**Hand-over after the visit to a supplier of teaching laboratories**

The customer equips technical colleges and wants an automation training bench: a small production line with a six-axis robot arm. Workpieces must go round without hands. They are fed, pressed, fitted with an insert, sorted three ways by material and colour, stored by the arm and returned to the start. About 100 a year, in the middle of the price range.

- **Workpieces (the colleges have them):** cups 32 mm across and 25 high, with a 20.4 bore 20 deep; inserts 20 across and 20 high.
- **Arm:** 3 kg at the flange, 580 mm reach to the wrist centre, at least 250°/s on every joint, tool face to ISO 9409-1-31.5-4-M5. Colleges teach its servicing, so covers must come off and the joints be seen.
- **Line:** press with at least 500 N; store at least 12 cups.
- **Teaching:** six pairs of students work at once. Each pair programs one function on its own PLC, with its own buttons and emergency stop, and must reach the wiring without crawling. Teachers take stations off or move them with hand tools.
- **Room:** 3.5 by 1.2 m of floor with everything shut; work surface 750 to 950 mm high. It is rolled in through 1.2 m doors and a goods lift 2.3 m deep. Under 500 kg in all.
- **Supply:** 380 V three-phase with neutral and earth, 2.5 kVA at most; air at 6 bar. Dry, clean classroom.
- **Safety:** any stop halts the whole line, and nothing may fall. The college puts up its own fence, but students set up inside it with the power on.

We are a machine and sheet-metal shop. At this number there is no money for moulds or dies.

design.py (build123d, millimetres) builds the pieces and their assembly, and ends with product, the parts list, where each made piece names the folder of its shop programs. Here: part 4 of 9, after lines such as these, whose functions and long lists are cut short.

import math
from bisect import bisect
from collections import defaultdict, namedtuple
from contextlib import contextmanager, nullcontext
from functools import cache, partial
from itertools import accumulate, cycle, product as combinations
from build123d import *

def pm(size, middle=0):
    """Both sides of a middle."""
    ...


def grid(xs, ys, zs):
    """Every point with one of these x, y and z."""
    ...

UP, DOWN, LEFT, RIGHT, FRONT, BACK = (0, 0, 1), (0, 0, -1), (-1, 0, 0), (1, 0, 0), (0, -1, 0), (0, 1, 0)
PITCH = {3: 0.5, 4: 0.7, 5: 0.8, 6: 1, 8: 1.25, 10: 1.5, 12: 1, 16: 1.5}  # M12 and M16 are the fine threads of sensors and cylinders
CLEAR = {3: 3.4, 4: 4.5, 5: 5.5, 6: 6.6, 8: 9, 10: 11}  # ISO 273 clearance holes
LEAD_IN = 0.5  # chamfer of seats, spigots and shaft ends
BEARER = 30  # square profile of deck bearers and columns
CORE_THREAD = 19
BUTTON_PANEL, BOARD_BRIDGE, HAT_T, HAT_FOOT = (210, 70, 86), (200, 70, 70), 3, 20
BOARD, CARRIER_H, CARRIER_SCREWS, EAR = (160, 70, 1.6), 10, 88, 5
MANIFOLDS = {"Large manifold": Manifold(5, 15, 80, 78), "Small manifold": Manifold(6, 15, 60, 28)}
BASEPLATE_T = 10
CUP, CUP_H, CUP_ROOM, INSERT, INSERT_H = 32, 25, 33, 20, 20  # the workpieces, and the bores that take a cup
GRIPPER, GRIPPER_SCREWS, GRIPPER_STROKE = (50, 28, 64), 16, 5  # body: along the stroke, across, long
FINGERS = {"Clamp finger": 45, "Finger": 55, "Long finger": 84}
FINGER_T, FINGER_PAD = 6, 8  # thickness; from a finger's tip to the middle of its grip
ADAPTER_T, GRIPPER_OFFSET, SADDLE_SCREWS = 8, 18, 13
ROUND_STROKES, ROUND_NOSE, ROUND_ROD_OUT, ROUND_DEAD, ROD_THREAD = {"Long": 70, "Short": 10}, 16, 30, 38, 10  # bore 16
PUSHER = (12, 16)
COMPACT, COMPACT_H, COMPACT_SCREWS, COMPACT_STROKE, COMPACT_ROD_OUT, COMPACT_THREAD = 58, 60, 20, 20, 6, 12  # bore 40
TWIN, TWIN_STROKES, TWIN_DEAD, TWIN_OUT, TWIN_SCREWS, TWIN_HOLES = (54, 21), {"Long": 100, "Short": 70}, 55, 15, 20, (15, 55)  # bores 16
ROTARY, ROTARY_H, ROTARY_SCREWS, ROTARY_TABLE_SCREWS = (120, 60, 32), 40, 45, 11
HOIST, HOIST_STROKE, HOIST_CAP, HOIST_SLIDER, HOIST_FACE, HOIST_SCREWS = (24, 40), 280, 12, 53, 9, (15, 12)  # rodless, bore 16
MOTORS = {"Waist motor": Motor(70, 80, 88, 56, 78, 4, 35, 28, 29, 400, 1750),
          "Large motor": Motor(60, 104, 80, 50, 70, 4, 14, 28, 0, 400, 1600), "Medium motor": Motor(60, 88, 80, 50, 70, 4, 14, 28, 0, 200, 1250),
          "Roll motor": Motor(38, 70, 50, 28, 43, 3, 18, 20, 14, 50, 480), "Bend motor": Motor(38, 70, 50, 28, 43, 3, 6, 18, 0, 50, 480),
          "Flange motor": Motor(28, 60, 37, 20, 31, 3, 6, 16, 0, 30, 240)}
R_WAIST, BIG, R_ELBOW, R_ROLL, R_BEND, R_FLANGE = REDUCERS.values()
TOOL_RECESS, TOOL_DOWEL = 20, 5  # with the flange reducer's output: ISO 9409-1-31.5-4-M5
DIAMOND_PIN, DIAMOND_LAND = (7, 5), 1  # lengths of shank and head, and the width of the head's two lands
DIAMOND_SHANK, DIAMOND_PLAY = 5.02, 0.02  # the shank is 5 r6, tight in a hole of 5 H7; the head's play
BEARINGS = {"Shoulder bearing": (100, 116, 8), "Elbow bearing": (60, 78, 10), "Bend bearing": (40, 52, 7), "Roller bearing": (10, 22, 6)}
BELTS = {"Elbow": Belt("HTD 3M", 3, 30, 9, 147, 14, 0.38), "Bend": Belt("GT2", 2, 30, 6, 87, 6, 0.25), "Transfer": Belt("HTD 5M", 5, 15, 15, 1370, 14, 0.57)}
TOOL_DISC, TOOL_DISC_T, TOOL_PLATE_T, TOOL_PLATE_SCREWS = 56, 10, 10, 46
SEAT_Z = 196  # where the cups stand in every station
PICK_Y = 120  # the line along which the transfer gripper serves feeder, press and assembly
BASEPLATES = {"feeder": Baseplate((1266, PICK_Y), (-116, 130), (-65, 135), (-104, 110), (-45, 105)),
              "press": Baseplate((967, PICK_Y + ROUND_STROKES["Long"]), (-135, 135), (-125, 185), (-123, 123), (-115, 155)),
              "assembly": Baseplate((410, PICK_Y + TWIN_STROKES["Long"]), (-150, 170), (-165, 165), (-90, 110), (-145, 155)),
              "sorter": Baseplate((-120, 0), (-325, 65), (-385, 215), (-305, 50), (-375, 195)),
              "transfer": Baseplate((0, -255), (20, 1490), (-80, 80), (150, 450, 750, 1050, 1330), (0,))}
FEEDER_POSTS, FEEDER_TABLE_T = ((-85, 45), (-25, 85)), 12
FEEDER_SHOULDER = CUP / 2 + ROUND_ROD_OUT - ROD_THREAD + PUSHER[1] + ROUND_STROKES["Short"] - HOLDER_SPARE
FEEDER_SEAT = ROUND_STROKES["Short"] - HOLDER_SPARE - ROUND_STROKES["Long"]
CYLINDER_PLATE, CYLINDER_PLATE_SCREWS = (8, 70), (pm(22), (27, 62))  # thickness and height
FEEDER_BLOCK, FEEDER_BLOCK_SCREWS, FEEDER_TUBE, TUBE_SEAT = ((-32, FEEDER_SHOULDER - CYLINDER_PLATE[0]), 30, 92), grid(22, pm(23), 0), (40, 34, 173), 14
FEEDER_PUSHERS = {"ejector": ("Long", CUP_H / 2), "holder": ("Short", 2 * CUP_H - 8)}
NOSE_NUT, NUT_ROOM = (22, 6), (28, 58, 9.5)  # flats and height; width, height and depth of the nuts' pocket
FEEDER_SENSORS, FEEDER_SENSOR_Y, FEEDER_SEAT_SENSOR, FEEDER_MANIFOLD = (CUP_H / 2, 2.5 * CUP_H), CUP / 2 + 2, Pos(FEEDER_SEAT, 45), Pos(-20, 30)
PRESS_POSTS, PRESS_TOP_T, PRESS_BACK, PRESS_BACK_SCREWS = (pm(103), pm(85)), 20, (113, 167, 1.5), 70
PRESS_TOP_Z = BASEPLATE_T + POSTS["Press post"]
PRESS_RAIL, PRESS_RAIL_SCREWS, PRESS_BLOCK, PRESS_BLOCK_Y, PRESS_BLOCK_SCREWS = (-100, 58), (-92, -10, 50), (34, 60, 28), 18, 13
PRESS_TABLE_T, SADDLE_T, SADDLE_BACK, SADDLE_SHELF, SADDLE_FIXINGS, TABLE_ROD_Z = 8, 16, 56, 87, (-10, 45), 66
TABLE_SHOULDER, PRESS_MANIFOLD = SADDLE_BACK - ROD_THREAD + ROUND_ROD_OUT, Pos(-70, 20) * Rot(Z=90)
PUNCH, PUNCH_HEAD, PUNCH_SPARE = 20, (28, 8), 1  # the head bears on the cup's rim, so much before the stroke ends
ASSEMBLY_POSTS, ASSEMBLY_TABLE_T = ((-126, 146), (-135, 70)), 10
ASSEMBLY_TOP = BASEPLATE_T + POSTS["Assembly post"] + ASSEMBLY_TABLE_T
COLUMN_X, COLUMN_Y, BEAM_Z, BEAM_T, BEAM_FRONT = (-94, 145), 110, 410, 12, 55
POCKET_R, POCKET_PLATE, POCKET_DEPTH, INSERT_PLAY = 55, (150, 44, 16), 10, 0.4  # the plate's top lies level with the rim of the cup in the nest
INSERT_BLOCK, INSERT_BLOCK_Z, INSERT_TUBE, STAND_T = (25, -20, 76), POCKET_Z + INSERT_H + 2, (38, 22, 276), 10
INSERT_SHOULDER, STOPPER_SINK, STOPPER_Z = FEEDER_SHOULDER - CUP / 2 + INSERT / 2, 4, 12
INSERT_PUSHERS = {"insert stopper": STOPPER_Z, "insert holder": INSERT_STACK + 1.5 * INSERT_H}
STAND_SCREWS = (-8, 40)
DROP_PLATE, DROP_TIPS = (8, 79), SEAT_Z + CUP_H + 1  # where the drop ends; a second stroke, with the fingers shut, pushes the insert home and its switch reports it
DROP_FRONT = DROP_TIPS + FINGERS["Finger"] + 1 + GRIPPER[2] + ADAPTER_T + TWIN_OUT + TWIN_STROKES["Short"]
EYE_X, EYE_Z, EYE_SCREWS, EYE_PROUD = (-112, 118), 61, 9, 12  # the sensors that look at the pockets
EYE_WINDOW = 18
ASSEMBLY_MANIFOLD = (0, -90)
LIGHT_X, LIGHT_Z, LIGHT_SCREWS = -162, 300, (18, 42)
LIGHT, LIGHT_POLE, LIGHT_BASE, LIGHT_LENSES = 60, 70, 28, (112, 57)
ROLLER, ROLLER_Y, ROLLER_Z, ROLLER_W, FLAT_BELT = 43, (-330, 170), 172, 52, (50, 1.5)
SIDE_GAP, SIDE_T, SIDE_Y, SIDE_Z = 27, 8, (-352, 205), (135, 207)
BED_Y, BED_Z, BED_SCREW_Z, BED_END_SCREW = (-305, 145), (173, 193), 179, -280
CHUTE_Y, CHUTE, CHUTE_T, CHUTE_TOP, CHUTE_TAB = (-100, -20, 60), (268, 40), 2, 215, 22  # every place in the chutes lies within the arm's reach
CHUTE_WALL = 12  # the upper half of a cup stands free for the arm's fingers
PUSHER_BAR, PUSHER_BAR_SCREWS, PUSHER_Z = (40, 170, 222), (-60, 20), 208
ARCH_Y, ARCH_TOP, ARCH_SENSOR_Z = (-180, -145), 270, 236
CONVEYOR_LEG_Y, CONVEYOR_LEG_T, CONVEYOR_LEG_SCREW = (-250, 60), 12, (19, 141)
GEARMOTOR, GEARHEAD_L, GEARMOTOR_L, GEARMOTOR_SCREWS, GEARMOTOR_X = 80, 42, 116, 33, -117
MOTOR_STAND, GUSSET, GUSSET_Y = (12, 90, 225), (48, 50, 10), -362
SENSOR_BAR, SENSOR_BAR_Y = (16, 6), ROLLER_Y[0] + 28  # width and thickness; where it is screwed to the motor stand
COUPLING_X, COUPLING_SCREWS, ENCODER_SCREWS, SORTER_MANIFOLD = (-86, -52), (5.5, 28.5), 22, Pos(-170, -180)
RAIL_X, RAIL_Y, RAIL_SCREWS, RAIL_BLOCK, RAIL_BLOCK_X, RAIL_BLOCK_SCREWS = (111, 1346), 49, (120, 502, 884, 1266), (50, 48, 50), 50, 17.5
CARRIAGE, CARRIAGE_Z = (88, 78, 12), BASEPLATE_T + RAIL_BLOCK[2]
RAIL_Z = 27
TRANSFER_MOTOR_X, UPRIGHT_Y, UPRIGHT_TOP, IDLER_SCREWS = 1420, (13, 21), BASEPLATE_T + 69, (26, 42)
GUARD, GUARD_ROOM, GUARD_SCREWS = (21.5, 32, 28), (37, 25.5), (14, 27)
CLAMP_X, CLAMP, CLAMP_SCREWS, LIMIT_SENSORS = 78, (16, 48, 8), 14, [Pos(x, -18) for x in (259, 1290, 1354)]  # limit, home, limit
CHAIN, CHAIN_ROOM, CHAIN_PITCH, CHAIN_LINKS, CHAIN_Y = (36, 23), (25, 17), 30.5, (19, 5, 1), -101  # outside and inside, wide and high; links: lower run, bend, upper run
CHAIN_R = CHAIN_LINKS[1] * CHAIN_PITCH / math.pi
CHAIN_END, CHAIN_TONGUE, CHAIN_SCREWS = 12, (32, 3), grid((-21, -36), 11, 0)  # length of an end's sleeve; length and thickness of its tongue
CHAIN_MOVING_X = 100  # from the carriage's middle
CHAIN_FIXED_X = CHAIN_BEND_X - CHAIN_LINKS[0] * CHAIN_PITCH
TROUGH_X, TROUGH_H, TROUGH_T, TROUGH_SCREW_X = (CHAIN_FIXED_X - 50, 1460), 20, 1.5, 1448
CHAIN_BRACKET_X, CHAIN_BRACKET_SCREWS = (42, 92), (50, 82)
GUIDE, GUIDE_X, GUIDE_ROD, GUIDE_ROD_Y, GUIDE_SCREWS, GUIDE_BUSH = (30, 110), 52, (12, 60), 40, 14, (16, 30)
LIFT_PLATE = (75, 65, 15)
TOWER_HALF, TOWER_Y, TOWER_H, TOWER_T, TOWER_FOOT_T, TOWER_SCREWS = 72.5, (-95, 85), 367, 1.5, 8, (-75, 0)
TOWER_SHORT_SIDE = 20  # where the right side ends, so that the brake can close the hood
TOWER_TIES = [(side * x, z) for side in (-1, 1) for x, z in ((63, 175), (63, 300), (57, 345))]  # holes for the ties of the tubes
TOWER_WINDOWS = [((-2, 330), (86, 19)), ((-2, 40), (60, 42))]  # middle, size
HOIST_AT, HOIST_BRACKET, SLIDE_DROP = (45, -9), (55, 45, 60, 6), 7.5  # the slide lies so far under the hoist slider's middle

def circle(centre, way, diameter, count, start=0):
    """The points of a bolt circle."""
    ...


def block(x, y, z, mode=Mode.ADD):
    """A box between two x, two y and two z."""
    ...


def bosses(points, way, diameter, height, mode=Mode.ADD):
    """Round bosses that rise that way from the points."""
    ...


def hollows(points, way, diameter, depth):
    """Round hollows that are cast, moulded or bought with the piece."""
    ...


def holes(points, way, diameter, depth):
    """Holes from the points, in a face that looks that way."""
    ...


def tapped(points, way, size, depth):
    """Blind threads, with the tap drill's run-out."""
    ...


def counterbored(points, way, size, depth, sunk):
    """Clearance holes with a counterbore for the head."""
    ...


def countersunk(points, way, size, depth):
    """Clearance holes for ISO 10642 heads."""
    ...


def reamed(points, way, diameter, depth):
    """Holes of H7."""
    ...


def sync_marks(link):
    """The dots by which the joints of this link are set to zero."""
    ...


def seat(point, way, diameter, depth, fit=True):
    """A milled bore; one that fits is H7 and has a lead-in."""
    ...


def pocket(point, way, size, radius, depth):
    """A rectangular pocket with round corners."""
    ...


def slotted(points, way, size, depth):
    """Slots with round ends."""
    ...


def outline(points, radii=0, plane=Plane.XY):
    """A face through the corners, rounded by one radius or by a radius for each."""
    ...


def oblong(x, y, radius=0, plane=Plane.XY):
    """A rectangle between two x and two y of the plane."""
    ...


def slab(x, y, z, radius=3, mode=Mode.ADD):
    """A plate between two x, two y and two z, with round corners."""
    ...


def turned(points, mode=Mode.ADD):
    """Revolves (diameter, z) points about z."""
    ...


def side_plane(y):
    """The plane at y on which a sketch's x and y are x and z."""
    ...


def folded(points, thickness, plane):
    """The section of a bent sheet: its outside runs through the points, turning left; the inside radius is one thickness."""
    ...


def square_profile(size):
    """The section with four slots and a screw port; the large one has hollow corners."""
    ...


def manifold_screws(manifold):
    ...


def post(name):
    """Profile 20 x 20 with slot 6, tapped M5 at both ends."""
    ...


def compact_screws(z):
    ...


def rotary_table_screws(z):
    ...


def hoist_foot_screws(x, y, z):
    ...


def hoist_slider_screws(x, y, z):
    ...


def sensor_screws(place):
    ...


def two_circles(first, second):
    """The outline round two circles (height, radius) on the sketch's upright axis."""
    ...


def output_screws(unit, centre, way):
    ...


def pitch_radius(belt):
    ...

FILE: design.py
def make_tool_disc():
    """Its spigot and holes suit ISO 9409-1-31.5-4-M5; the robot's flange lies on z = 0, above it."""
    with BuildPart() as disc:
        turned([(0, -TOOL_DISC_T), (TOOL_DISC - 1, -TOOL_DISC_T), (TOOL_DISC, 0.5 - TOOL_DISC_T), (TOOL_DISC, -0.5), (TOOL_DISC - 1, 0), (TOOL_RECESS - 0.04, 0), (TOOL_RECESS - 0.04, 2.5), (TOOL_RECESS - 1, 3), (0, 3)])
        counterbored(output_screws(R_FLANGE, (0, 0, -TOOL_DISC_T), UP), DOWN, R_FLANGE.out_screw, TOOL_DISC_T, 5.5)
        reamed([(R_FLANGE.out_circle / 2, 0, -TOOL_DISC_T)], DOWN, TOOL_DOWEL, TOOL_DISC_T)
        holes(grid(0, pm(TOOL_PLATE_SCREWS / 2), -TOOL_DISC_T), DOWN, 4, TOOL_DISC_T)
        sync_marks("tool disc")
    return disc.part


def make_diamond_pin():
    """Its shank lies under z = 0. The head bears on two lands that look along y, so it clocks the tool and leaves the centring to the spigot."""
    (shank, head), radius, land = DIAMOND_PIN, TOOL_DOWEL / 2, DIAMOND_LAND / 2
    flank = [(land, -radius), (0.7 * radius, 0), (land, radius)]
    with BuildPart() as pin:
        turned([(0, 0), (TOOL_DOWEL - DIAMOND_PLAY, 0), (TOOL_DOWEL - DIAMOND_PLAY, head - 1), (TOOL_DOWEL - 2 * LEAD_IN, head), (0, head)])
        extrude(outline(flank + [(-x, y) for x, y in flank[::-1]]), head, mode=Mode.INTERSECT)
        turned([(0, -shank), (TOOL_DOWEL - 2 * LEAD_IN, -shank), (DIAMOND_SHANK, LEAD_IN - shank), (DIAMOND_SHANK, 0), (0, 0)])
    return pin.part


def make_tool_plate():
    with BuildPart() as plate:
        turned([(0, -TOOL_PLATE_T), (TOOL_DISC - 1, -TOOL_PLATE_T), (TOOL_DISC, 0.5 - TOOL_PLATE_T), (TOOL_DISC, -0.5), (TOOL_DISC - 1, 0), (0, 0)])
        counterbored(grid(pm(GRIPPER_SCREWS), 0, 0), UP, 4, TOOL_PLATE_T, 5)
        holes(grid(0, pm(TOOL_PLATE_SCREWS / 2), 0), UP, CLEAR[4], TOOL_PLATE_T)
    return plate.part

# ---------------------------------------------------------------- Baseplates and workpieces
def deck_screws(station, z):
    return grid(BASEPLATES[station].screws_x, BASEPLATES[station].screws_y, z)


def baseplate(station):
    slab(BASEPLATES[station].x, BASEPLATES[station].y, (0, BASEPLATE_T), 5)
    holes(deck_screws(station, 0), DOWN, CLEAR[5], BASEPLATE_T)


def manifold_fixings(name, place):
    return [tuple((place * Pos(x)).position) for x in pm(manifold_screws(MANIFOLDS[name]))]


def make_cup():
    with BuildPart() as cup:
        turned([(0, 0), (CUP - 1, 0), (CUP, 0.5), (CUP, CUP_H - 0.5), (CUP - 1, CUP_H), (INSERT + INSERT_PLAY + 1, CUP_H), (INSERT + INSERT_PLAY, CUP_H - 0.5),
                (INSERT + INSERT_PLAY, CUP_H - INSERT_H), (0, CUP_H - INSERT_H)])
    return cup.part


def make_insert():
    with BuildPart() as insert:
        turned([(0, 0), (INSERT - 2, 0), (INSERT, 1), (INSERT, INSERT_H - 1), (INSERT - 2, INSERT_H), (0, INSERT_H)])
    return insert.part


# ---------------------------------------------------------------- Feeder
def make_feeder_baseplate():
    with BuildPart() as plate:
        baseplate("feeder")
        countersunk(grid(*FEEDER_POSTS, 0), DOWN, 5, BASEPLATE_T)
        holes(manifold_fixings("Small manifold", FEEDER_MANIFOLD), DOWN, 5, BASEPLATE_T)
    return plate.part


def make_feeder_post():
    return post("Feeder post")


def seat_pins(z):
    """Two dowels make a vee for the cup."""
    reach = CUP / 2 + 3
    return grid(FEEDER_SEAT - 0.8 * reach, pm(0.6 * reach), z)


def make_feeder_table():
    xs, ys = FEEDER_POSTS
    with BuildPart() as table:
        slab((xs[0] - 12, FEEDER_SHOULDER + 4), (ys[0] - 12, ys[1] + 12), (-FEEDER_TABLE_T, 0))
        slab((FEEDER_BLOCK[0][1] - NUT_ROOM[2], FEEDER_SHOULDER + 10), pm(8), (-FEEDER_TABLE_T, 0), mode=Mode.SUBTRACT)  # clears the lower nut's corners
        countersunk(grid(xs, ys, 0), UP, 5, FEEDER_TABLE_T)
        holes(FEEDER_BLOCK_SCREWS, UP, CLEAR[5], FEEDER_TABLE_T)
        reamed(seat_pins(0), UP, 6, FEEDER_TABLE_T)
        tapped(sensor_screws(FEEDER_SEAT_SENSOR), UP, 3, 6.5)
    return table.part


def make_feeder_block():
    """Holds the tube and the cylinder plate; the lowest cup leaves through its tunnel."""
    xs, half, height = FEEDER_BLOCK
    with BuildPart() as piece:
        block(xs, pm(half), (0, height))
        seat((0, 0, height), UP, FEEDER_TUBE[0] + 0.2, TUBE_SEAT, False)
        seat((0, 0, height - TUBE_SEAT), UP, CUP_ROOM, height - TUBE_SEAT - CUP_H - 2)  # its lead-in leaves no ledge under the wider tube
        pocket((-17, 0, 0), DOWN, (2 * 17 + CUP_ROOM, CUP_ROOM), CUP_ROOM / 2, CUP_H + 2)
        width, top, depth = NUT_ROOM
        pocket((xs[1], 0, top / 2 - 4), RIGHT, (width, top + 8), 6, depth)
        holes(grid(xs[1] - depth, 0, [z for _, z in FEEDER_PUSHERS.values()]), RIGHT, PUSHER[0] + 2, xs[1] - depth - 14)
        tapped(grid(xs[1], *CYLINDER_PLATE_SCREWS), RIGHT, 5, 10)
        holes(grid(0, half, FEEDER_SENSORS), BACK, 12, half - 14)
        holes([(0, half, height - TUBE_SEAT / 2)], BACK, 4, half - 19)
        tapped(FEEDER_BLOCK_SCREWS, DOWN, 5, 10)
    return piece.part


def make_cylinder_plate():
    """Both cylinders slip into its plain holes with their ports to the back, and are held by their nose nuts."""
    thickness, height = CYLINDER_PLATE
    with BuildPart() as plate:
        extrude(oblong(pm(FEEDER_BLOCK[1]), (0, height), 2, Plane.YZ), thickness)
        holes(grid(thickness, 0, [z for _, z in FEEDER_PUSHERS.values()]), RIGHT, 16.5, thickness)
        holes(grid(thickness, *CYLINDER_PLATE_SCREWS), RIGHT, CLEAR[5], thickness)
    return plate.part


def make_nose_nut():
    flats, height = NOSE_NUT
    with BuildPart() as nut:
        with BuildSketch():
            RegularPolygon(flats / 2, 6, major_radius=False, rotation=30)
            Circle(8, mode=Mode.SUBTRACT)
        extrude(amount=height)
    return nut.part


def tube(sizes):
    outside, bore, length = sizes
    turned([(bore, 0), (outside, 0), (outside, length), (bore, length)])


def make_feeder_tube():
    with BuildPart() as piece:
        tube(FEEDER_TUBE)
    return piece.part


# ---------------------------------------------------------------- Press
def table_stand_screws(z):
    return grid(pm(14), TABLE_SHOULDER - ROUND_NOSE / 2, z)


def make_press_baseplate():
    with BuildPart() as plate:
        baseplate("press")
        countersunk(grid(*PRESS_POSTS, 0) + table_stand_screws(0), DOWN, 5, BASEPLATE_T)
        holes(grid(0, PRESS_RAIL_SCREWS, 0), DOWN, 4, BASEPLATE_T)
        holes(manifold_fixings("Small manifold", PRESS_MANIFOLD), DOWN, 5, BASEPLATE_T)
    return plate.part


def make_press_post():
    return post("Press post")


def press_back_screws(y, z):
    return grid(pm(PRESS_BACK_SCREWS), PRESS_POSTS[1][1] + 12 + y, z + PRESS_TOP_T / 2)


def make_press_head():
    xs, ys = PRESS_POSTS
    with BuildPart() as head:
        slab(pm(xs[1] + 12), pm(ys[1] + 12), (0, PRESS_TOP_T))
        holes([(0, 0, 0)], DOWN, PUNCH + 4, PRESS_TOP_T)
        countersunk(grid(xs, ys, PRESS_TOP_T), UP, 5, PRESS_TOP_T)
        holes(compact_screws(0), DOWN, CLEAR[5], PRESS_TOP_T)
        tapped(press_back_screws(0, 0), BACK, 4, 8)
    return head.part


def make_press_back():
    half, low, thickness = PRESS_BACK
    with BuildPart() as back:
        extrude(oblong(pm(half), (low, PRESS_TOP_Z + PRESS_TOP_T), 3, side_plane(PRESS_POSTS[1][1] + 12 + thickness)), thickness)
        holes(press_back_screws(thickness, PRESS_TOP_Z), BACK, CLEAR[4], thickness)
    return back.part


PUNCH_L = PRESS_TOP_Z + PRESS_TOP_T - COMPACT_ROD_OUT - COMPACT_STROKE - SEAT_Z - CUP_H + PUNCH_SPARE


def make_punch():
    head, neck = PUNCH_HEAD[0], PUNCH_L - PUNCH_HEAD[1]
    with BuildPart() as punch:
        turned([(0, 0), (PUNCH - 1, 0), (PUNCH, 0.5), (PUNCH, neck - (head - PUNCH) / 2), (head, neck), (head, PUNCH_L - 0.5), (head - 1, PUNCH_L), (0, PUNCH_L)])
        tapped([(0, 0, 0)], DOWN, 8, COMPACT_THREAD + 2)
    return punch.part


def make_table_rail():
    side = [(7.5, 0), (7.5, 4), (5.5, 6), (5.5, 9), (7.5, 11), (7.5, 15)]
    with BuildPart() as rail:
        extrude(outline(side + [(-x, z) for x, z in side[::-1]], plane=side_plane(PRESS_RAIL[1])), PRESS_RAIL[1] - PRESS_RAIL[0])
        hollows(grid(0, PRESS_RAIL_SCREWS, 15), UP, CLEAR[4], 15)
        hollows(grid(0, PRESS_RAIL_SCREWS, 15), UP, 7.5, 5)
    return rail.part


def press_block_screws(z):
    return grid(pm(PRESS_BLOCK_SCREWS), pm(PRESS_BLOCK_SCREWS, PRESS_BLOCK_Y), z)


def make_table_block():
    width, length, height = PRESS_BLOCK
    side = [(width / 2, height), (width / 2, 4.5), (7.55, 4.5), (5.55, 6.1), (5.55, 8.95), (7.55, 10.95), (7.55, 15.05)]
    with BuildPart() as piece:
        extrude(outline(side + [(-x, z) for x, z in side[::-1]], plane=side_plane(PRESS_BLOCK_Y)), length / 2, both=True)
        hollows(press_block_screws(height), UP, 4, 6)
    return piece.part


TABLE_Z = BASEPLATE_T + PRESS_BLOCK[2]


def make_press_table():
    with BuildPart() as table:
        slab(pm(20), (-22, SADDLE_BACK), (0, PRESS_TABLE_T))
        holes(press_block_screws(0), DOWN, CLEAR[4], PRESS_TABLE_T)
        countersunk(grid(0, SADDLE_FIXINGS, 0), DOWN, 5, PRESS_TABLE_T)
    return table.part


def make_press_saddle():
    """Carries the clamp on its shelf; its arm is the anvil under the cup."""
    foot, throat = TABLE_Z + PRESS_TABLE_T, SADDLE_BACK - 24
    corners = [(-20, foot), (SADDLE_BACK, foot), (SADDLE_BACK, SEAT_Z), (-CUP / 2, SEAT_Z), (-CUP / 2, SEAT_Z - 14), (throat, SEAT_Z - 14), (throat, SADDLE_SHELF), (-20, SADDLE_SHELF)]
    with BuildPart() as saddle:
        extrude(outline(corners, (2, 2, 12, 2, 2, 8, 8, 2), Plane.YZ), SADDLE_T / 2, both=True)
        tapped(grid(0, SADDLE_FIXINGS, foot), DOWN, 5, 10)
        tapped(grid(0, pm(SADDLE_SCREWS), SADDLE_SHELF), UP, 4, 10)
        tapped([(0, SADDLE_BACK, TABLE_ROD_Z)], BACK, 6, ROD_THREAD + 1)
    return saddle.part


def make_table_cylinder_stand():
    with BuildPart() as stand:
        block(pm(20), (TABLE_SHOULDER - ROUND_NOSE, TABLE_SHOULDER), (BASEPLATE_T, TABLE_ROD_Z + 16))
        holes([(0, TABLE_SHOULDER, TABLE_ROD_Z)], BACK, 16, ROUND_NOSE)
        tapped(table_stand_screws(BASEPLATE_T), DOWN, 5, 12)
    return stand.part


# ---------------------------------------------------------------- Assembly station
def make_assembly_baseplate():
    with BuildPart() as plate:
        baseplate("assembly")
        countersunk(grid(*ASSEMBLY_POSTS, 0), DOWN, 5, BASEPLATE_T)
        countersunk(grid(COLUMN_X, COLUMN_Y, 0), DOWN, 8, BASEPLATE_T)
    return plate.part


def make_assembly_post():
    return post("Assembly post")


STAND_X = -POCKET_R - INSERT_BLOCK[0] - STAND_T / 2
NEST_AT = (POCKET_R, -TWIN_STROKES["Long"])


def eye_screws(x, z):
    return grid(x + math.copysign(16, x), pm(EYE_SCREWS), z)


def make_assembly_table():
    xs, ys = ASSEMBLY_POSTS
    with BuildPart() as table:
        slab((xs[0] - 12, xs[1] + 12), (ys[0] - 12, ys[1] + 12), (-ASSEMBLY_TABLE_T, 0))
        countersunk(grid(xs, ys, 0), UP, 5, ASSEMBLY_TABLE_T)
        holes(grid(pm(ROTARY_SCREWS), 0, 0) + manifold_fixings("Small manifold", Pos(ASSEMBLY_MANIFOLD)), UP, 5, ASSEMBLY_TABLE_T)
        holes(grid(STAND_X, STAND_SCREWS, 0), UP, CLEAR[5], ASSEMBLY_TABLE_T)
        countersunk([(*NEST_AT, -ASSEMBLY_TABLE_T)], DOWN, 5, ASSEMBLY_TABLE_T)
        holes([p for x in EYE_X for p in eye_screws(x, 0)], UP, 4, ASSEMBLY_TABLE_T)
    return table.part


def make_nest():
    floor = SEAT_Z - ASSEMBLY_TOP
    with BuildPart() as nest:
        turned([(0, 0), (43, 0), (44, 0.5), (44, floor + 4), (CUP_ROOM + 4, floor + 4), (CUP_ROOM, floor + 2), (CUP_ROOM, floor), (0, floor)])
        tapped([(0, 0, 0)], DOWN, 5, 12)
    return nest.part


def make_pocket_plate():
    length, width, thickness = POCKET_PLATE
    with BuildPart() as plate:
        slab(pm(length / 2), pm(width / 2), (0, thickness), width / 2 - 1)
        for x in pm(POCKET_R):
            seat((x, 0, thickness), UP, INSERT + INSERT_PLAY, POCKET_DEPTH)
        countersunk(rotary_table_screws(thickness), UP, 5, thickness)
    return plate.part


def insert_block_screws(x, z):
    return grid(x, STAND_SCREWS[1], (z + 12, z + INSERT_BLOCK[2] - 12))


def make_magazine_stand():
    with BuildPart() as stand:
        block(pm(STAND_T / 2), (INSERT_BLOCK[1], INSERT_SHOULDER), (ASSEMBLY_TOP, INSERT_BLOCK_Z + INSERT_BLOCK[2]))
        tapped(grid(0, STAND_SCREWS, ASSEMBLY_TOP), DOWN, 5, 12)
        holes(insert_block_screws(-STAND_T / 2, INSERT_BLOCK_Z), LEFT, CLEAR[5], STAND_T)
        holes([(-STAND_T / 2, 0, ASSEMBLY_TOP + EYE_Z)], LEFT, EYE_WINDOW, STAND_T)  # the sensor sees the pocket through it
    return stand.part


def make_magazine_block():
    """The stopper reaches under the lowest insert, and the holder presses the next."""
    half, front, height = INSERT_BLOCK
    with BuildPart() as piece:
        block(pm(half), (front - 4, INSERT_SHOULDER), (0, height))
        seat((0, 0, height), UP, INSERT_TUBE[0] + 0.2, TUBE_SEAT, False)
        holes([(0, 0, height - TUBE_SEAT)], UP, INSERT_TUBE[1], height - TUBE_SEAT)
        pocket((0, INSERT_SHOULDER, INSERT_PUSHERS["insert stopper"]), BACK, (46, 44), 4.5, STOPPER_SINK)  # its port swings clear as the stopper is screwed in
        for z, y in zip(INSERT_PUSHERS.values(), (INSERT_SHOULDER - STOPPER_SINK, INSERT_SHOULDER)):
            holes([(0, y, z)], BACK, 16, ROUND_NOSE + 4)
            holes([(0, y, z)], BACK, 16 - PITCH[16], y - 8)
        holes([(half, 0, height - TUBE_SEAT / 2)], RIGHT, 4, half - 18)
        tapped(insert_block_screws(-half, 0), LEFT, 5, 11)
    return piece.part


def make_magazine_tube():
    with BuildPart() as piece:
        tube(INSERT_TUBE)
        slotted([(0, -INSERT_TUBE[0] / 2, INSERT_TUBE[2] / 2 - 10)], FRONT, (7, INSERT_TUBE[2] - 70), 9)  # shows the stock
    return piece.part


def make_column():
    length = BEAM_Z - BASEPLATE_T
    with BuildPart() as column:
        extrude(square_profile(BEARER), length)
        holes([(0, 0, 0)], DOWN, 8, CORE_THREAD)
        holes([(0, 0, length)], UP, 8, CORE_THREAD)
    return column.part


DROP_Y = GRIPPER_OFFSET + TWIN[1] / 2  # the drop cylinder's back
REACH_FRONT = DROP_Y + DROP_PLATE[0] + TWIN_OUT
REACH_Z = BEAM_Z + BEAM_T + TWIN[1] / 2


def make_beam():
    with BuildPart() as beam:
        block((COLUMN_X[0] - BEARER / 2, COLUMN_X[1] + BEARER / 2), (BEAM_FRONT, COLUMN_Y + BEARER / 2), (0, BEAM_T))
        countersunk(grid(COLUMN_X, COLUMN_Y, BEAM_T), UP, 8, BEAM_T)
        holes(grid(POCKET_R, [REACH_FRONT + y for y in TWIN_HOLES], BEAM_T), UP, 4, BEAM_T)
    return beam.part


def make_drop_plate():
    thickness, height = DROP_PLATE
    with BuildPart() as plate:
        block(pm(TWIN[0] / 2), (0, thickness), (-9.5, height - 9.5))
        countersunk(grid(pm(TWIN_SCREWS), 0, 0), FRONT, 4, thickness)
        holes(grid(0, 0, [DROP_FRONT - REACH_Z + z for z in TWIN_HOLES]), FRONT, 4, thickness)
    return plate.part


def make_eye_bracket():
    with BuildPart() as bracket:
        extrude(folded([(0, EYE_Z + 35), (0, 0), (24, 0)], HAT_T, Plane.XZ), 18, both=True)
        holes(eye_screws(0, 0), DOWN, CLEAR[4], HAT_T)
        holes([(0, 0, EYE_Z)], LEFT, 12, HAT_T)
    return bracket.part


def make_light_bracket():
    """It lies on the column at x = 0."""
    reach = LIGHT_X - COLUMN_X[0] + BEARER / 2
    with BuildPart() as bracket:
        extrude(folded([(0, -LIGHT_SCREWS[1] - 10), (0, 0), (reach - 18, 0)], EAR, Plane.XZ), BEARER / 2, both=True)
        holes(grid(0, 0, [-z for z in LIGHT_SCREWS]), RIGHT, CLEAR[5], EAR)
        holes([(reach, 0, 0)], UP, 12, EAR)
    return bracket.part


def make_light_base():
    with BuildPart() as base:
        turned([(7, -12), (12, -12), (12, 0), (30, 0), (30, 8), (22, 8), (22, LIGHT_POLE), (LIGHT - 8, LIGHT_POLE), (LIGHT, LIGHT_POLE + 6), (LIGHT, LIGHT_POLE + LIGHT_BASE), (7, LIGHT_POLE + LIGHT_BASE)])
    return base.part


def make_light_lens(height, shut):
    with BuildPart() as lens:
        turned([(LIGHT - 5, 0), (LIGHT, 0), (LIGHT, height), *([(0, height), (0, height - 3), (LIGHT - 5, height - 3)] if shut else [(LIGHT - 5, height)])])
    return lens.part


# ---------------------------------------------------------------- Sorter
SIDE_X = SIDE_GAP + SIDE_T
CHUTE_END = -SIDE_X - CHUTE[0]
CHUTE_MOUTH = SIDE_X + PUSHER_BAR[0] - ROUND_ROD_OUT + ROD_THREAD - PUSHER[1] - ROUND_STROKES["Long"] - CUP / 2  # where a pusher leaves its cup
STAND_MIDDLE = GEARMOTOR_X + MOTOR_STAND[0] / 2
ENTRY_Y = BASEPLATES["transfer"].at[1] - BASEPLATES["sorter"].at[1]  # where the transfer sets a cup on the belt
BAR_FOOT = Pos(STAND_MIDDLE, SENSOR_BAR_Y, MOTOR_STAND[2]) * Rot(Z=90)
ENTRY_SENSOR = Pos(STAND_MIDDLE, ENTRY_Y, MOTOR_STAND[2]) * Rot(Z=90) * Rot(Y=180)  # hangs under its bar, and looks at that cup over the conveyor's side


def sorter_fixings(z):
    """Screws from below: conveyor legs, motor stand, its gusset, and the chutes' end."""
    return [grid(pm(CONVEYOR_LEG_SCREW[0]), CONVEYOR_LEG_Y, z), grid(STAND_MIDDLE, pm(20, ROLLER_Y[0]), z), [(GEARMOTOR_X - 22, GUSSET_Y, z)], grid(CHUTE_END - 5, (CHUTE_Y[0], CHUTE_Y[-1]), z)]


def make_sorter_baseplate():
    with BuildPart() as plate:
        baseplate("sorter")
        countersunk(sum(sorter_fixings(0), []), DOWN, 5, BASEPLATE_T)
        holes(manifold_fixings("Large manifold", SORTER_MANIFOLD), DOWN, 5, BASEPLATE_T)
    return plate.part


def make_conveyor_leg():
    x, z = CONVEYOR_LEG_SCREW
    with BuildPart() as leg:
        extrude(oblong(pm(SIDE_GAP), (BASEPLATE_T, z + 6), 1, Plane.XZ), CONVEYOR_LEG_T / 2, both=True)
        extrude(oblong(pm(12), (BASEPLATE_T + 15, z - 14), 5, Plane.XZ), CONVEYOR_LEG_T / 2, both=True, mode=Mode.SUBTRACT)
        tapped(grid(pm(x), 0, BASEPLATE_T), DOWN, 5, 12)
        for way in (LEFT, RIGHT):
            tapped([(way[0] * SIDE_GAP, 0, z)], way, 5, 10)
    return leg.part


BED_SCREWS = {LEFT: (BED_END_SCREW, *CHUTE_Y), RIGHT: (BED_END_SCREW, *ARCH_Y, *PUSHER_BAR_SCREWS)}


def make_conveyor_side():
    """One shape for both sides: its notches pass the cups on the left, and the pushers on the right."""
    (front, back), (low, high), half = SIDE_Y, SIDE_Z, CHUTE[1] / 2 - CHUTE_T
    notches = [corner for y in CHUTE_Y[::-1] for corner in ((y + half, high), (y + half, BED_Z[1]), (y - half, BED_Z[1]), (y - half, high))]
    with BuildPart() as side:
        extrude(outline([(front, low), (back, low), (back, high), *notches, (front, high)], 1.5, Plane.YZ), SIDE_T)
        seat((SIDE_T, ROLLER_Y[0], ROLLER_Z), RIGHT, BEARINGS["Roller bearing"][1] - 0.01, SIDE_T)
        slotted([(SIDE_T, ROLLER_Y[1], ROLLER_Z)], RIGHT, (24, 10.4), SIDE_T)
        holes(grid(SIDE_T, sorted({*BED_SCREWS[LEFT], *BED_SCREWS[RIGHT]}), BED_SCREW_Z) + grid(SIDE_T, CONVEYOR_LEG_Y, CONVEYOR_LEG_SCREW[1]), RIGHT, CLEAR[5], SIDE_T)
        holes(grid(SIDE_T, ROLLER_Y[0], pm(ENCODER_SCREWS, ROLLER_Z)), RIGHT, 3, SIDE_T)
        holes([(SIDE_T / 2, back, ROLLER_Z)], BACK, CLEAR[4], back - ROLLER_Y[1] - 8)
    return side.part


def make_conveyor_bed():
    with BuildPart() as bed:
        block(pm(SIDE_GAP), BED_Y, BED_Z)
        for way, ys in BED_SCREWS.items():
            tapped(grid(way[0] * SIDE_GAP, ys, BED_SCREW_Z), way, 5, 11)
    return bed.part


def make_drive_roller():
    """Its long end, at -z, takes the coupling, and the other the encoder."""
    (bore, _, width), half = BEARINGS["Roller bearing"], ROLLER_W / 2
    tight, shaft = bore + 0.01, bore - 0.02
    end = lambda length: [(ROLLER, half - 0.5), (ROLLER - 1, half), (13, half), (13, SIDE_GAP), (tight, SIDE_GAP), (tight, SIDE_GAP + width), (shaft, SIDE_GAP + width + 0.5), (shaft, length - LEAD_IN), (shaft - 2 * LEAD_IN, length), (0, length)]
    with BuildPart() as roller:
        turned([(d, -z) for d, z in end(1 - sum(COUPLING_X) / 2 - 2)[::-1]] + end(SIDE_X + 25))
        holes([(0, shaft / 2, COUPLING_X[0] + COUPLING_SCREWS[1])], BACK, 4.2, 1.5)  # the set screw's seat
    return roller.part


def make_idler_roller():
    (_, outside, width), half = BEARINGS["Roller bearing"], ROLLER_W / 2
    end = [(ROLLER, half - 0.5), (ROLLER - 1, half), (outside + 1, half), (outside - 0.01, half - LEAD_IN), (outside - 0.01, half - width), (outside - 4, half - width)]
    with BuildPart() as roller:
        turned([(d, -z) for d, z in end[::-1]] + end)
    return roller.part


def make_idler_axle():
    shaft = BEARINGS["Roller bearing"][0] - 0.05  # slides through its bearings
    with BuildPart() as axle:
        turned([(0, -SIDE_X), (shaft - 1, -SIDE_X), (shaft, 0.5 - SIDE_X), (shaft, SIDE_X - 0.5), (shaft - 1, SIDE_X), (0, SIDE_X)])
        holes(grid(shaft / 2, 0, pm(SIDE_X - SIDE_T / 2)), RIGHT, 4, shaft)
    return axle.part


def make_conveyor_belt():
    width, thickness = FLAT_BELT
    with BuildPart() as belt:
        extrude(two_circles(*((y, ROLLER / 2 + thickness) for y in ROLLER_Y)), width / 2, both=True)
        extrude(two_circles(*((y, ROLLER / 2) for y in ROLLER_Y)), width / 2, both=True, mode=Mode.SUBTRACT)
    return belt.part


def gearmotor_screws(x, y, z):
    return grid(x, pm(GEARMOTOR_SCREWS, y), pm(GEARMOTOR_SCREWS, z))


def make_motor_stand():
    thickness, width, top = MOTOR_STAND
    face = GEARMOTOR_X + thickness
    with BuildPart() as stand:
        extrude(oblong(pm(width / 2, ROLLER_Y[0]), (BASEPLATE_T, top), 2, Plane.YZ.offset(GEARMOTOR_X)), thickness)
        holes([(face, ROLLER_Y[0], ROLLER_Z)], RIGHT, 36, thickness)
        holes(gearmotor_screws(face, ROLLER_Y[0], ROLLER_Z) + [(face, GUSSET_Y, BASEPLATE_T + 25)], RIGHT, CLEAR[5], thickness)
        tapped(sorter_fixings(BASEPLATE_T)[1], DOWN, 5, 12)
        tapped(sensor_screws(BAR_FOOT), UP, 3, 7)
    return stand.part


def make_sensor_bar():
    (width, thickness), low = SENSOR_BAR, MOTOR_STAND[2]
    with BuildPart() as bar:
        block(pm(width / 2, STAND_MIDDLE), (SENSOR_BAR_Y - width, ENTRY_Y + width), (low, low + thickness))
        holes(sensor_screws(BAR_FOOT), DOWN, CLEAR[3], thickness)
        holes(sensor_screws(ENTRY_SENSOR), DOWN, 3, thickness)
    return bar.part


def make_motor_gusset():
    length, height, thickness = GUSSET
    corners = [(0, 0), (0, height), (-8, height), (-length, 8), (-length, 0)]
    with BuildPart() as gusset:
        extrude(outline([(GEARMOTOR_X + x, BASEPLATE_T + z) for x, z in corners], 1, side_plane(GUSSET_Y)), thickness / 2, both=True)
        tapped(sorter_fixings(BASEPLATE_T)[2], DOWN, 5, 11)
        tapped([(GEARMOTOR_X, GUSSET_Y, BASEPLATE_T + 25)], RIGHT, 5, 10)
    return gusset.part


def make_gearmotor_case():
    half = GEARMOTOR / 2
    with BuildPart() as case:
        extrude(oblong(pm(half), pm(half), 4, Plane.YZ), -GEARHEAD_L - 10)
        bosses([(0, 0, 0)], LEFT, GEARMOTOR - 1, GEARMOTOR_L)
        bosses([(0, 0, 0)], RIGHT, 34, 4)
        hollows([(4, 0, 0)], RIGHT, 10.1, 34)
        hollows(gearmotor_screws(0, 0, 0), RIGHT, 5, 12)
        block((-GEARMOTOR_L + 8, -GEARHEAD_L - 12), (-half, 4 - half), pm(half), Mode.SUBTRACT)
    return case.part


def make_gearmotor_terminal_box():
    with BuildPart() as box:
        extrude(oblong((-GEARMOTOR_L + 8, -GEARHEAD_L - 12), (-36, 24), 4, side_plane(4 - GEARMOTOR / 2)), 34)
    return box.part


def make_gearmotor_shaft():
    with BuildPart() as shaft:
        bosses([(-30, 0, 0)], RIGHT, 10, sum(COUPLING_X) / 2 - 1 - GEARMOTOR_X + 30)
        block((5, 100), pm(5), (4.5, 5), Mode.SUBTRACT)  # its flat
    return shaft.part


def make_coupling():
    length = COUPLING_X[1] - COUPLING_X[0]
    with BuildPart() as coupling:
        turned([(10, 0), (25, 0), (25, 11), (22, 11), (22, length - 11), (25, length - 11), (25, length), (10, length)])
        hollows(grid(0, 12.5, COUPLING_SCREWS), BACK, 4, 9)
    return coupling.part


def make_encoder_case():
    with BuildPart() as case:
        slab(pm(8), pm(ENCODER_SCREWS + 4), (0, 2))
        bosses([(0, 0, 0)], UP, 38, 40)
        hollows([(0, 0, 0)], DOWN, 16.1, 30)
        hollows(grid(0, pm(ENCODER_SCREWS), 2), UP, CLEAR[3], 2)
    return case.part


def make_encoder_hub():
    with BuildPart() as hub:
        turned([(10, 1), (16, 1), (16, 30), (0, 30), (0, 27), (10, 27)])
    return hub.part


def make_pusher_bar():
    width, low, high = PUSHER_BAR
    with BuildPart() as bar:
        block((0, width), (CHUTE_Y[0] - 22, CHUTE_Y[-1] + 22), (low, high))
        holes(grid(width, PUSHER_BAR_SCREWS, BED_SCREW_Z), RIGHT, CLEAR[5], width)
        holes(grid(width, CHUTE_Y, PUSHER_Z), RIGHT, 16, ROUND_NOSE + 4)
        holes(grid(width, CHUTE_Y, PUSHER_Z), RIGHT, 16 - PITCH[16], width + 1)
    return bar.part


def make_sensor_arch():
    face = SIDE_X + EAR
    with BuildPart() as arch:
        extrude(folded([(face, BED_SCREW_Z - 10), (face, ARCH_TOP), (-15, ARCH_TOP)], EAR, Plane.XZ), 12, both=True)
        holes([(face, 0, BED_SCREW_Z)], RIGHT, CLEAR[5], EAR)
        holes([(0, 0, ARCH_TOP)], UP, 12, EAR)
    return arch.part


CHUTE_SCREW = BED_SCREW_Z - BED_Z[1]


def make_chute():
    """Its level floor runs from the origin towards -x, and has a tab at each end. The arm takes a cup at the mouth; else the next pushes the row on."""
    length, half = CHUTE[0], CHUTE[1] / 2
    with BuildPart() as chute:
        extrude(folded([(-half, CHUTE_WALL), (-half, -CHUTE_T), (half, -CHUTE_T), (half, CHUTE_WALL)], CHUTE_T, Plane.YZ.offset(-7)), 14 - length)
        extrude(folded([(0, -CHUTE_TAB), (0, 0), (-length, 0), (-length, -CHUTE_TAB)], CHUTE_T, Plane.XZ), half - 2 * CHUTE_T, both=True)
        holes([(0, 0, CHUTE_SCREW)], RIGHT, CLEAR[5], CHUTE_T)
        holes([(-length, 0, CHUTE_SCREW)], LEFT, CLEAR[5], CHUTE_T)
    return chute.part


def make_chute_end():
    ys = (CHUTE_Y[0] - 22, CHUTE_Y[-1] + 22)
    with BuildPart() as end:
        extrude(oblong(ys, (BASEPLATE_T, CHUTE_TOP), 2, Plane.YZ.offset(CHUTE_END)), -10)
        extrude(oblong((ys[0] + 35, ys[1] - 35), (BASEPLATE_T + 15, 115), 8, Plane.YZ.offset(CHUTE_END)), -10, mode=Mode.SUBTRACT)
        holes(grid(CHUTE_END, CHUTE_Y, BED_SCREW_Z), RIGHT, 5, 10)
        tapped(sorter_fixings(BASEPLATE_T)[3], DOWN, 5, 12)
    return end.part


# ---------------------------------------------------------------- Transfer
TRANSFER_BELT = BELTS["Transfer"]
PULLEY_Z = CARRIAGE_Z - pitch_radius(TRANSFER_BELT) + TRANSFER_BELT.land - 0.4 * TRANSFER_BELT.pitch
IDLER_X = TRANSFER_MOTOR_X - TRANSFER_BELT.centres


def rail_screws(y, z):
    return grid(RAIL_SCREWS, [side + step for side in y for step in pm(16)], z)


def upright_screws(z):
    return grid(pm(20, TRANSFER_MOTOR_X), sum(UPRIGHT_Y) / 2, z)


def make_transfer_base():
    with BuildPart() as plate:
        baseplate("transfer")
        holes(rail_screws(pm(RAIL_Y), 0) + grid(IDLER_X, IDLER_SCREWS, 0), DOWN, 5, BASEPLATE_T)
        holes([p for place in LIMIT_SENSORS for p in sensor_screws(place)], DOWN, 3, BASEPLATE_T)
        countersunk(upright_screws(0), DOWN, 4, BASEPLATE_T)
    return plate.part


def rail_ends(y, z):
    return list(zip(grid(RAIL_X, y, z + RAIL_Z), (LEFT, RIGHT)))


def make_round_rail():
    side = [(22.5, 0), (22.5, 4), (9, 4), (4, 14), (4, 20)]
    with BuildPart() as rail:
        with BuildSketch(Plane.YZ.offset(RAIL_X[0])):
            add(outline(side + [(-y, z) for y, z in side[::-1]]))
            with Locations((0, RAIL_Z)):
                Circle(10)
        extrude(amount=RAIL_X[1] - RAIL_X[0])
        hollows(rail_screws((0,), 4), UP, CLEAR[5], 4)
        for point, way in rail_ends(0, 0):
            hollows([point], way, 8, 14)
    return rail.part


def rail_block_screws(x, y, z):
    return grid(pm(RAIL_BLOCK_SCREWS, x), pm(RAIL_BLOCK_SCREWS, y), z)


def make_rail_block():
    """An open ball bush in its housing."""
    length, width, height = RAIL_BLOCK
    with BuildPart() as piece:
        block(pm(length / 2), pm(width / 2), (11, height))
        hollows([(length / 2, 0, RAIL_Z)], RIGHT, 20.06, length)
        extrude(outline([(-8, 11), (8, 11), (5, 20), (-5, 20)], plane=Plane.YZ), length / 2, both=True, mode=Mode.SUBTRACT)
        hollows(rail_block_screws(0, 0, height), UP, 6, 12)
    return piece.part


def guard_screws(x, y, z=PULLEY_Z):
    return grid(pm(GUARD_SCREWS[0], x), y, z + GUARD_SCREWS[1])


def make_pulley_guard():
    """Shuts fingers out of the belt's nips; its open back lies on y = 0, round the pulley's axis."""
    (half, top, depth), (room, room_depth) = GUARD, GUARD_ROOM
    with BuildPart() as guard:
        extrude(oblong(pm(half), (-half, top), 4, Plane.XZ), depth)
        hollows([(0, 0, 0)], BACK, room, room_depth)
        for z in pm(pitch_radius(TRANSFER_BELT)):
            block(pm(half), (-room_depth + 2, 0), pm(3, z), Mode.SUBTRACT)
        hollows(guard_screws(0, 0, 0), BACK, CLEAR[4], depth)
    return guard.part


def make_transfer_motor_plate():
    motor = MOTORS["Medium motor"]
    centre = (TRANSFER_MOTOR_X, UPRIGHT_Y[1], PULLEY_Z)
    with BuildPart() as plate:
        block(pm(35, TRANSFER_MOTOR_X), UPRIGHT_Y, (BASEPLATE_T, UPRIGHT_TOP))
        seat(centre, BACK, motor.pilot, UPRIGHT_Y[1] - UPRIGHT_Y[0])
        holes(circle(centre, BACK, motor.circle, 4, 45) + guard_screws(TRANSFER_MOTOR_X, UPRIGHT_Y[1]), BACK, motor.screw, UPRIGHT_Y[1] - UPRIGHT_Y[0])
        tapped(upright_screws(BASEPLATE_T), DOWN, 4, 7)
    return plate.part


def make_idler_bracket():
    """Its slots let it slide to tighten the belt."""
    (front, back), foot, top = UPRIGHT_Y, BASEPLATE_T + 8, UPRIGHT_TOP
    with BuildPart() as bracket:
        extrude(outline([(front, BASEPLATE_T), (front + 40, BASEPLATE_T), (front + 40, foot), (back, foot), (back, top), (front, top)], plane=Plane.YZ), 22, both=True)
        holes([(0, front, PULLEY_Z)], FRONT, 8, back - front)
        holes(guard_screws(0, front), FRONT, 4, back - front)
        slotted(grid(0, IDLER_SCREWS, BASEPLATE_T), DOWN, (20, CLEAR[5]), 8)
    return bracket.part

def make_idler_stud():
    half, face = TRANSFER_BELT.width / 2 + 1.35, -UPRIGHT_Y[0]
    with BuildPart() as stud:
        turned([(0, face - 8), (8, face - 8), (8, face), (18, face), (18, -half), (13.95, -half), (13.95, half), (18, half), (18, half + 3), (0, half + 3)])
    return stud.part


def carriage_screws(z):
    return [p for x in pm(RAIL_BLOCK_X) for y in pm(RAIL_Y) for p in rail_block_screws(x, y, z)]


def make_carriage():
    half_x, half_y, thickness = CARRIAGE
    with BuildPart() as plate:
        slab(pm(half_x), pm(half_y), (0, thickness))
        countersunk(carriage_screws(thickness), UP, 6, thickness)
        countersunk(compact_screws(0), DOWN, 5, thickness)
        holes(grid(pm(GUIDE_X), pm(GUIDE_SCREWS), 0), DOWN, 5, thickness)
        holes(grid(CLAMP_X, pm(CLAMP_SCREWS), 0), DOWN, CLEAR[5], thickness)
        tapped(grid(CHAIN_BRACKET_SCREWS, -half_y, thickness / 2), FRONT, 4, 8)
    return plate.part


def make_belt_clamp():
    """Squeezes the belt against the carriage; the grooves for its teeth are left off."""
    width, length, thickness = CLAMP
    with BuildPart() as clamp:
        block(pm(width / 2), pm(length / 2), (-thickness, 0))
        holes(grid(0, pm(CLAMP_SCREWS), 0), UP, 5, thickness)
    return clamp.part


CHAIN_FIXED = Pos(CHAIN_FIXED_X, CHAIN_Y, TROUGH_T)  # the undersides of the chain's ends; the moving one is counted from the carriage's middle
CHAIN_MOVING = Pos(CHAIN_MOVING_X, CHAIN_Y, TROUGH_T + 2 * CHAIN_R)


def chain_place(links):
    """The middle of the chain so many links from its fixed end; x runs along it, and z looks into the bend."""
    lower, bend, _ = CHAIN_LINKS
    turned_ = min(max(links - lower, 0), bend)
    return Pos(min(links, lower) * CHAIN_PITCH, 0, CHAIN[1] / 2 + CHAIN_R) * Rot(Y=-180 * turned_ / bend) * Pos(max(links - lower - bend, 0) * CHAIN_PITCH, 0, -CHAIN_R)


def chain_run(width, height):
    """A bar of this section along the chain's middle."""
    lower, bend, upper = (count * CHAIN_PITCH for count in CHAIN_LINKS)
    low, high = CHAIN[1] / 2, CHAIN[1] / 2 + 2 * CHAIN_R
    with BuildPart() as run:
        with BuildLine(Plane.XZ):
            Line((0, low), (lower, low))
            ThreePointArc((lower, low), (lower + CHAIN_R, low + CHAIN_R), (lower, high))
            Line((lower, high), (lower - upper, high))
        with BuildSketch(Plane.YZ), Locations((0, low)):
            Rectangle(width, height)
        sweep()
    return run.part


def make_drag_chain():
    """Side plates and cross bars. It rolls as the carriage runs, and keeps one link straight at each end of the travel; like a belt it is drawn as one copy that stands still."""
    (width, height), count = CHAIN, sum(CHAIN_LINKS)
    with BuildPart() as chain:
        add(chain_run(*CHAIN))
        add(chain_run(*CHAIN_ROOM), mode=Mode.SUBTRACT)
        with Locations([chain_place(k) for k in range(1, count)]):
            Box(CHAIN_PITCH / 2, CHAIN_ROOM[0], height + 6, mode=Mode.SUBTRACT)
        with Locations([chain_place(k) * Pos(0, y) for k in range(1, count) for y in pm(width / 2)]):
            Box(1, 2, height + 2, mode=Mode.SUBTRACT)  # the links' joints
    return chain.part


def make_chain_end():
    """The chain begins at x = 0; tubes and leads are tied to the teeth of the tongue."""
    (width, height), (tongue, thickness) = CHAIN, CHAIN_TONGUE
    with BuildPart() as end:
        block((-CHAIN_END, 0), pm(width / 2), (0, height))
        block((-CHAIN_END, 0), pm(CHAIN_ROOM[0] / 2), pm(CHAIN_ROOM[1] / 2, height / 2), Mode.SUBTRACT)
        block((-CHAIN_END - tongue, -CHAIN_END), pm(width / 2), (0, thickness))
        for y in (-11, -4, 3):
            block((-CHAIN_END - tongue, -CHAIN_END - tongue + 9), pm(1.5, y), (0, thickness), Mode.SUBTRACT)
        hollows(CHAIN_SCREWS, DOWN, CLEAR[5], thickness)
    return end.part


def chain_screws(end, z=0):
    return [tuple((end * Pos(x, y, z)).position) for x, y, _ in CHAIN_SCREWS]


def trough_screws(z):
    """Over a slot of the deck: two through the chain's fixed end, and one under its bend."""
    return [(x, CHAIN_Y + CHAIN_SCREWS[0][1], z) for x in (*(p[0] for p in chain_screws(CHAIN_FIXED)), TROUGH_SCREW_X)]


def make_chain_trough():
    front, back = pm(CHAIN[0] / 2 + 1 + TROUGH_T, CHAIN_Y)
    with BuildPart() as trough:
        extrude(folded([(front, TROUGH_H), (front, 0), (back, 0), (back, TROUGH_H)], TROUGH_T, Plane.YZ.offset(TROUGH_X[0])), TROUGH_X[1] - TROUGH_X[0], dir=RIGHT)
        holes(trough_screws(0), DOWN, CLEAR[5], TROUGH_T)
    return trough.part


def make_chain_bracket():
    """Stands on the carriage's front edge, and carries the chain's moving end."""
    face, top = -CARRIAGE[1], CHAIN_MOVING.position.Z
    with BuildPart() as bracket:
        extrude(folded([(face, CARRIAGE_Z), (face, top), (CHAIN_Y - CHAIN[0] / 2, top)], HAT_T, Plane.YZ.offset(CHAIN_BRACKET_X[0])), CHAIN_BRACKET_X[1] - CHAIN_BRACKET_X[0], dir=RIGHT)
        holes(grid(CHAIN_BRACKET_SCREWS, face, CARRIAGE_Z + CARRIAGE[2] / 2), BACK, CLEAR[4], HAT_T)
        holes(chain_screws(CHAIN_MOVING), UP, 5, HAT_T)
    return bracket.part


def make_lift_guide():
    with BuildPart() as guide:
        block(pm(GUIDE[0] / 2), pm(GUIDE[1] / 2), (0, COMPACT_H))
        reamed(grid(0, pm(GUIDE_ROD_Y), COMPACT_H), UP, GUIDE_BUSH[0], COMPACT_H)
        holes(grid(0, pm(GUIDE_SCREWS), COMPACT_H), UP, CLEAR[5], COMPACT_H)
    return guide.part


def make_guide_bush():
    with BuildPart() as bush:
        tube((GUIDE_BUSH[0], GUIDE_ROD[0] + 0.06, GUIDE_BUSH[1]))
    return bush.part


def make_guide_rod():
    diameter, length = GUIDE_ROD
    with BuildPart() as rod:
        turned([(0, -length), (diameter - 2, -length), (diameter, 1 - length), (diameter, -0.3), (diameter - 0.6, 0), (0, 0)])
        tapped([(0, 0, 0)], UP, 5, 12)
    return rod.part


def guide_rods(z):
    return grid(pm(GUIDE_X), pm(GUIDE_ROD_Y), z)


def make_lift_plate():
    half_x, half_y, thickness = LIFT_PLATE
    with BuildPart() as plate:
        slab(pm(half_x), pm(half_y), (0, thickness))
        holes([(0, 0, 0)], DOWN, 8, thickness)
        holes(grid(pm(ROTARY_SCREWS), 0, 0), DOWN, 5, thickness)
        countersunk(guide_rods(thickness), UP, 5, thickness)
    return plate.part


def tower_screws(x):
    return grid(x, TOWER_SCREWS, TOWER_FOOT_T / 2)


def make_tower_foot():
    half = TOWER_HALF - TOWER_T
    with BuildPart() as foot:
        slab(pm(half), (TOWER_Y[0] + TOWER_T + 0.5, TOWER_Y[1]), (0, TOWER_FOOT_T))
        countersunk(rotary_table_screws(TOWER_FOOT_T), UP, 5, TOWER_FOOT_T)
        countersunk(hoist_foot_screws(*HOIST_AT, 0), DOWN, 5, TOWER_FOOT_T)
        for way in (LEFT, RIGHT):
            tapped(tower_screws(way[0] * half), way, 3, 8)
    return foot.part


def make_tower_hood():
    """Open towards the stations."""
    (front, back), zone = TOWER_Y, 2 * TOWER_T
    with BuildPart() as hood:
        extrude(folded([(-TOWER_HALF, back), (-TOWER_HALF, front), (TOWER_HALF, front), (TOWER_HALF, TOWER_SHORT_SIDE)], TOWER_T, Plane.XY), TOWER_H - zone)
        extrude(folded([(back, TOWER_H), (front, TOWER_H), (front, 0)], TOWER_T, Plane.YZ), TOWER_HALF - zone, both=True)
        for (x, z), size in TOWER_WINDOWS:
            pocket((x, front, z), FRONT, size, 2, TOWER_T)
        holes([(x, front, z) for x, z in TOWER_TIES], FRONT, CLEAR[3], TOWER_T)
        for way in (LEFT, RIGHT):
            holes(tower_screws(way[0] * TOWER_HALF), way, CLEAR[3], TOWER_T)
    return hood.part


SLIDE_FRONT = PICK_Y - BASEPLATES["transfer"].at[1] - (GRIPPER[2] + 1 + FINGERS["Long finger"] - FINGER_PAD) - ADAPTER_T - TWIN_OUT - TWIN_STROKES["Long"]
SLIDE_HOLES = [hole - TWIN_STROKES["Long"] - TWIN_DEAD for hole in TWIN_HOLES]


def make_hoist_bracket():
    """z = 0 is the middle of the hoist's slider."""
    width, height, length, thickness = HOIST_BRACKET
    face, shelf = HOIST_AT[0] - HOIST_FACE, -SLIDE_DROP - TWIN[1] / 2
    low = shelf - thickness
    with BuildPart() as bracket:
        extrude(outline([(face, low), (face, low + height), (face - thickness, low + height), (face - thickness, shelf), (face - width, shelf), (face - width, low)], plane=side_plane(HOIST_AT[1])), length / 2, both=True)
        holes(hoist_slider_screws(face, HOIST_AT[1], 0), RIGHT, CLEAR[4], thickness)
        holes(grid(0, [SLIDE_FRONT + y for y in SLIDE_HOLES], low), DOWN, 4, thickness)
    return bracket.part


# ---------------------------------------------------------------- Fitting
def headings(path):
    """The way that a path of (body, point) runs at each of its points."""
    runs = [(b - a).normalized() for (_, a), (_, b) in zip(path, path[1:])]
    return [runs[0], *((a + b).normalized() for a, b in zip(runs, runs[1:])), runs[-1]]


def straightened(path, bend=45):
    """A long run stays straight, and bends only near its ends."""
    points = path[:1]
    for (first, a), (second, b) in zip(path, path[1:]):
        step = (b - a).normalized() * bend
        points += [(first, a + step), (second, b - step)] * ((b - a).length > 5 * bend) + [(second, b)]
    return points
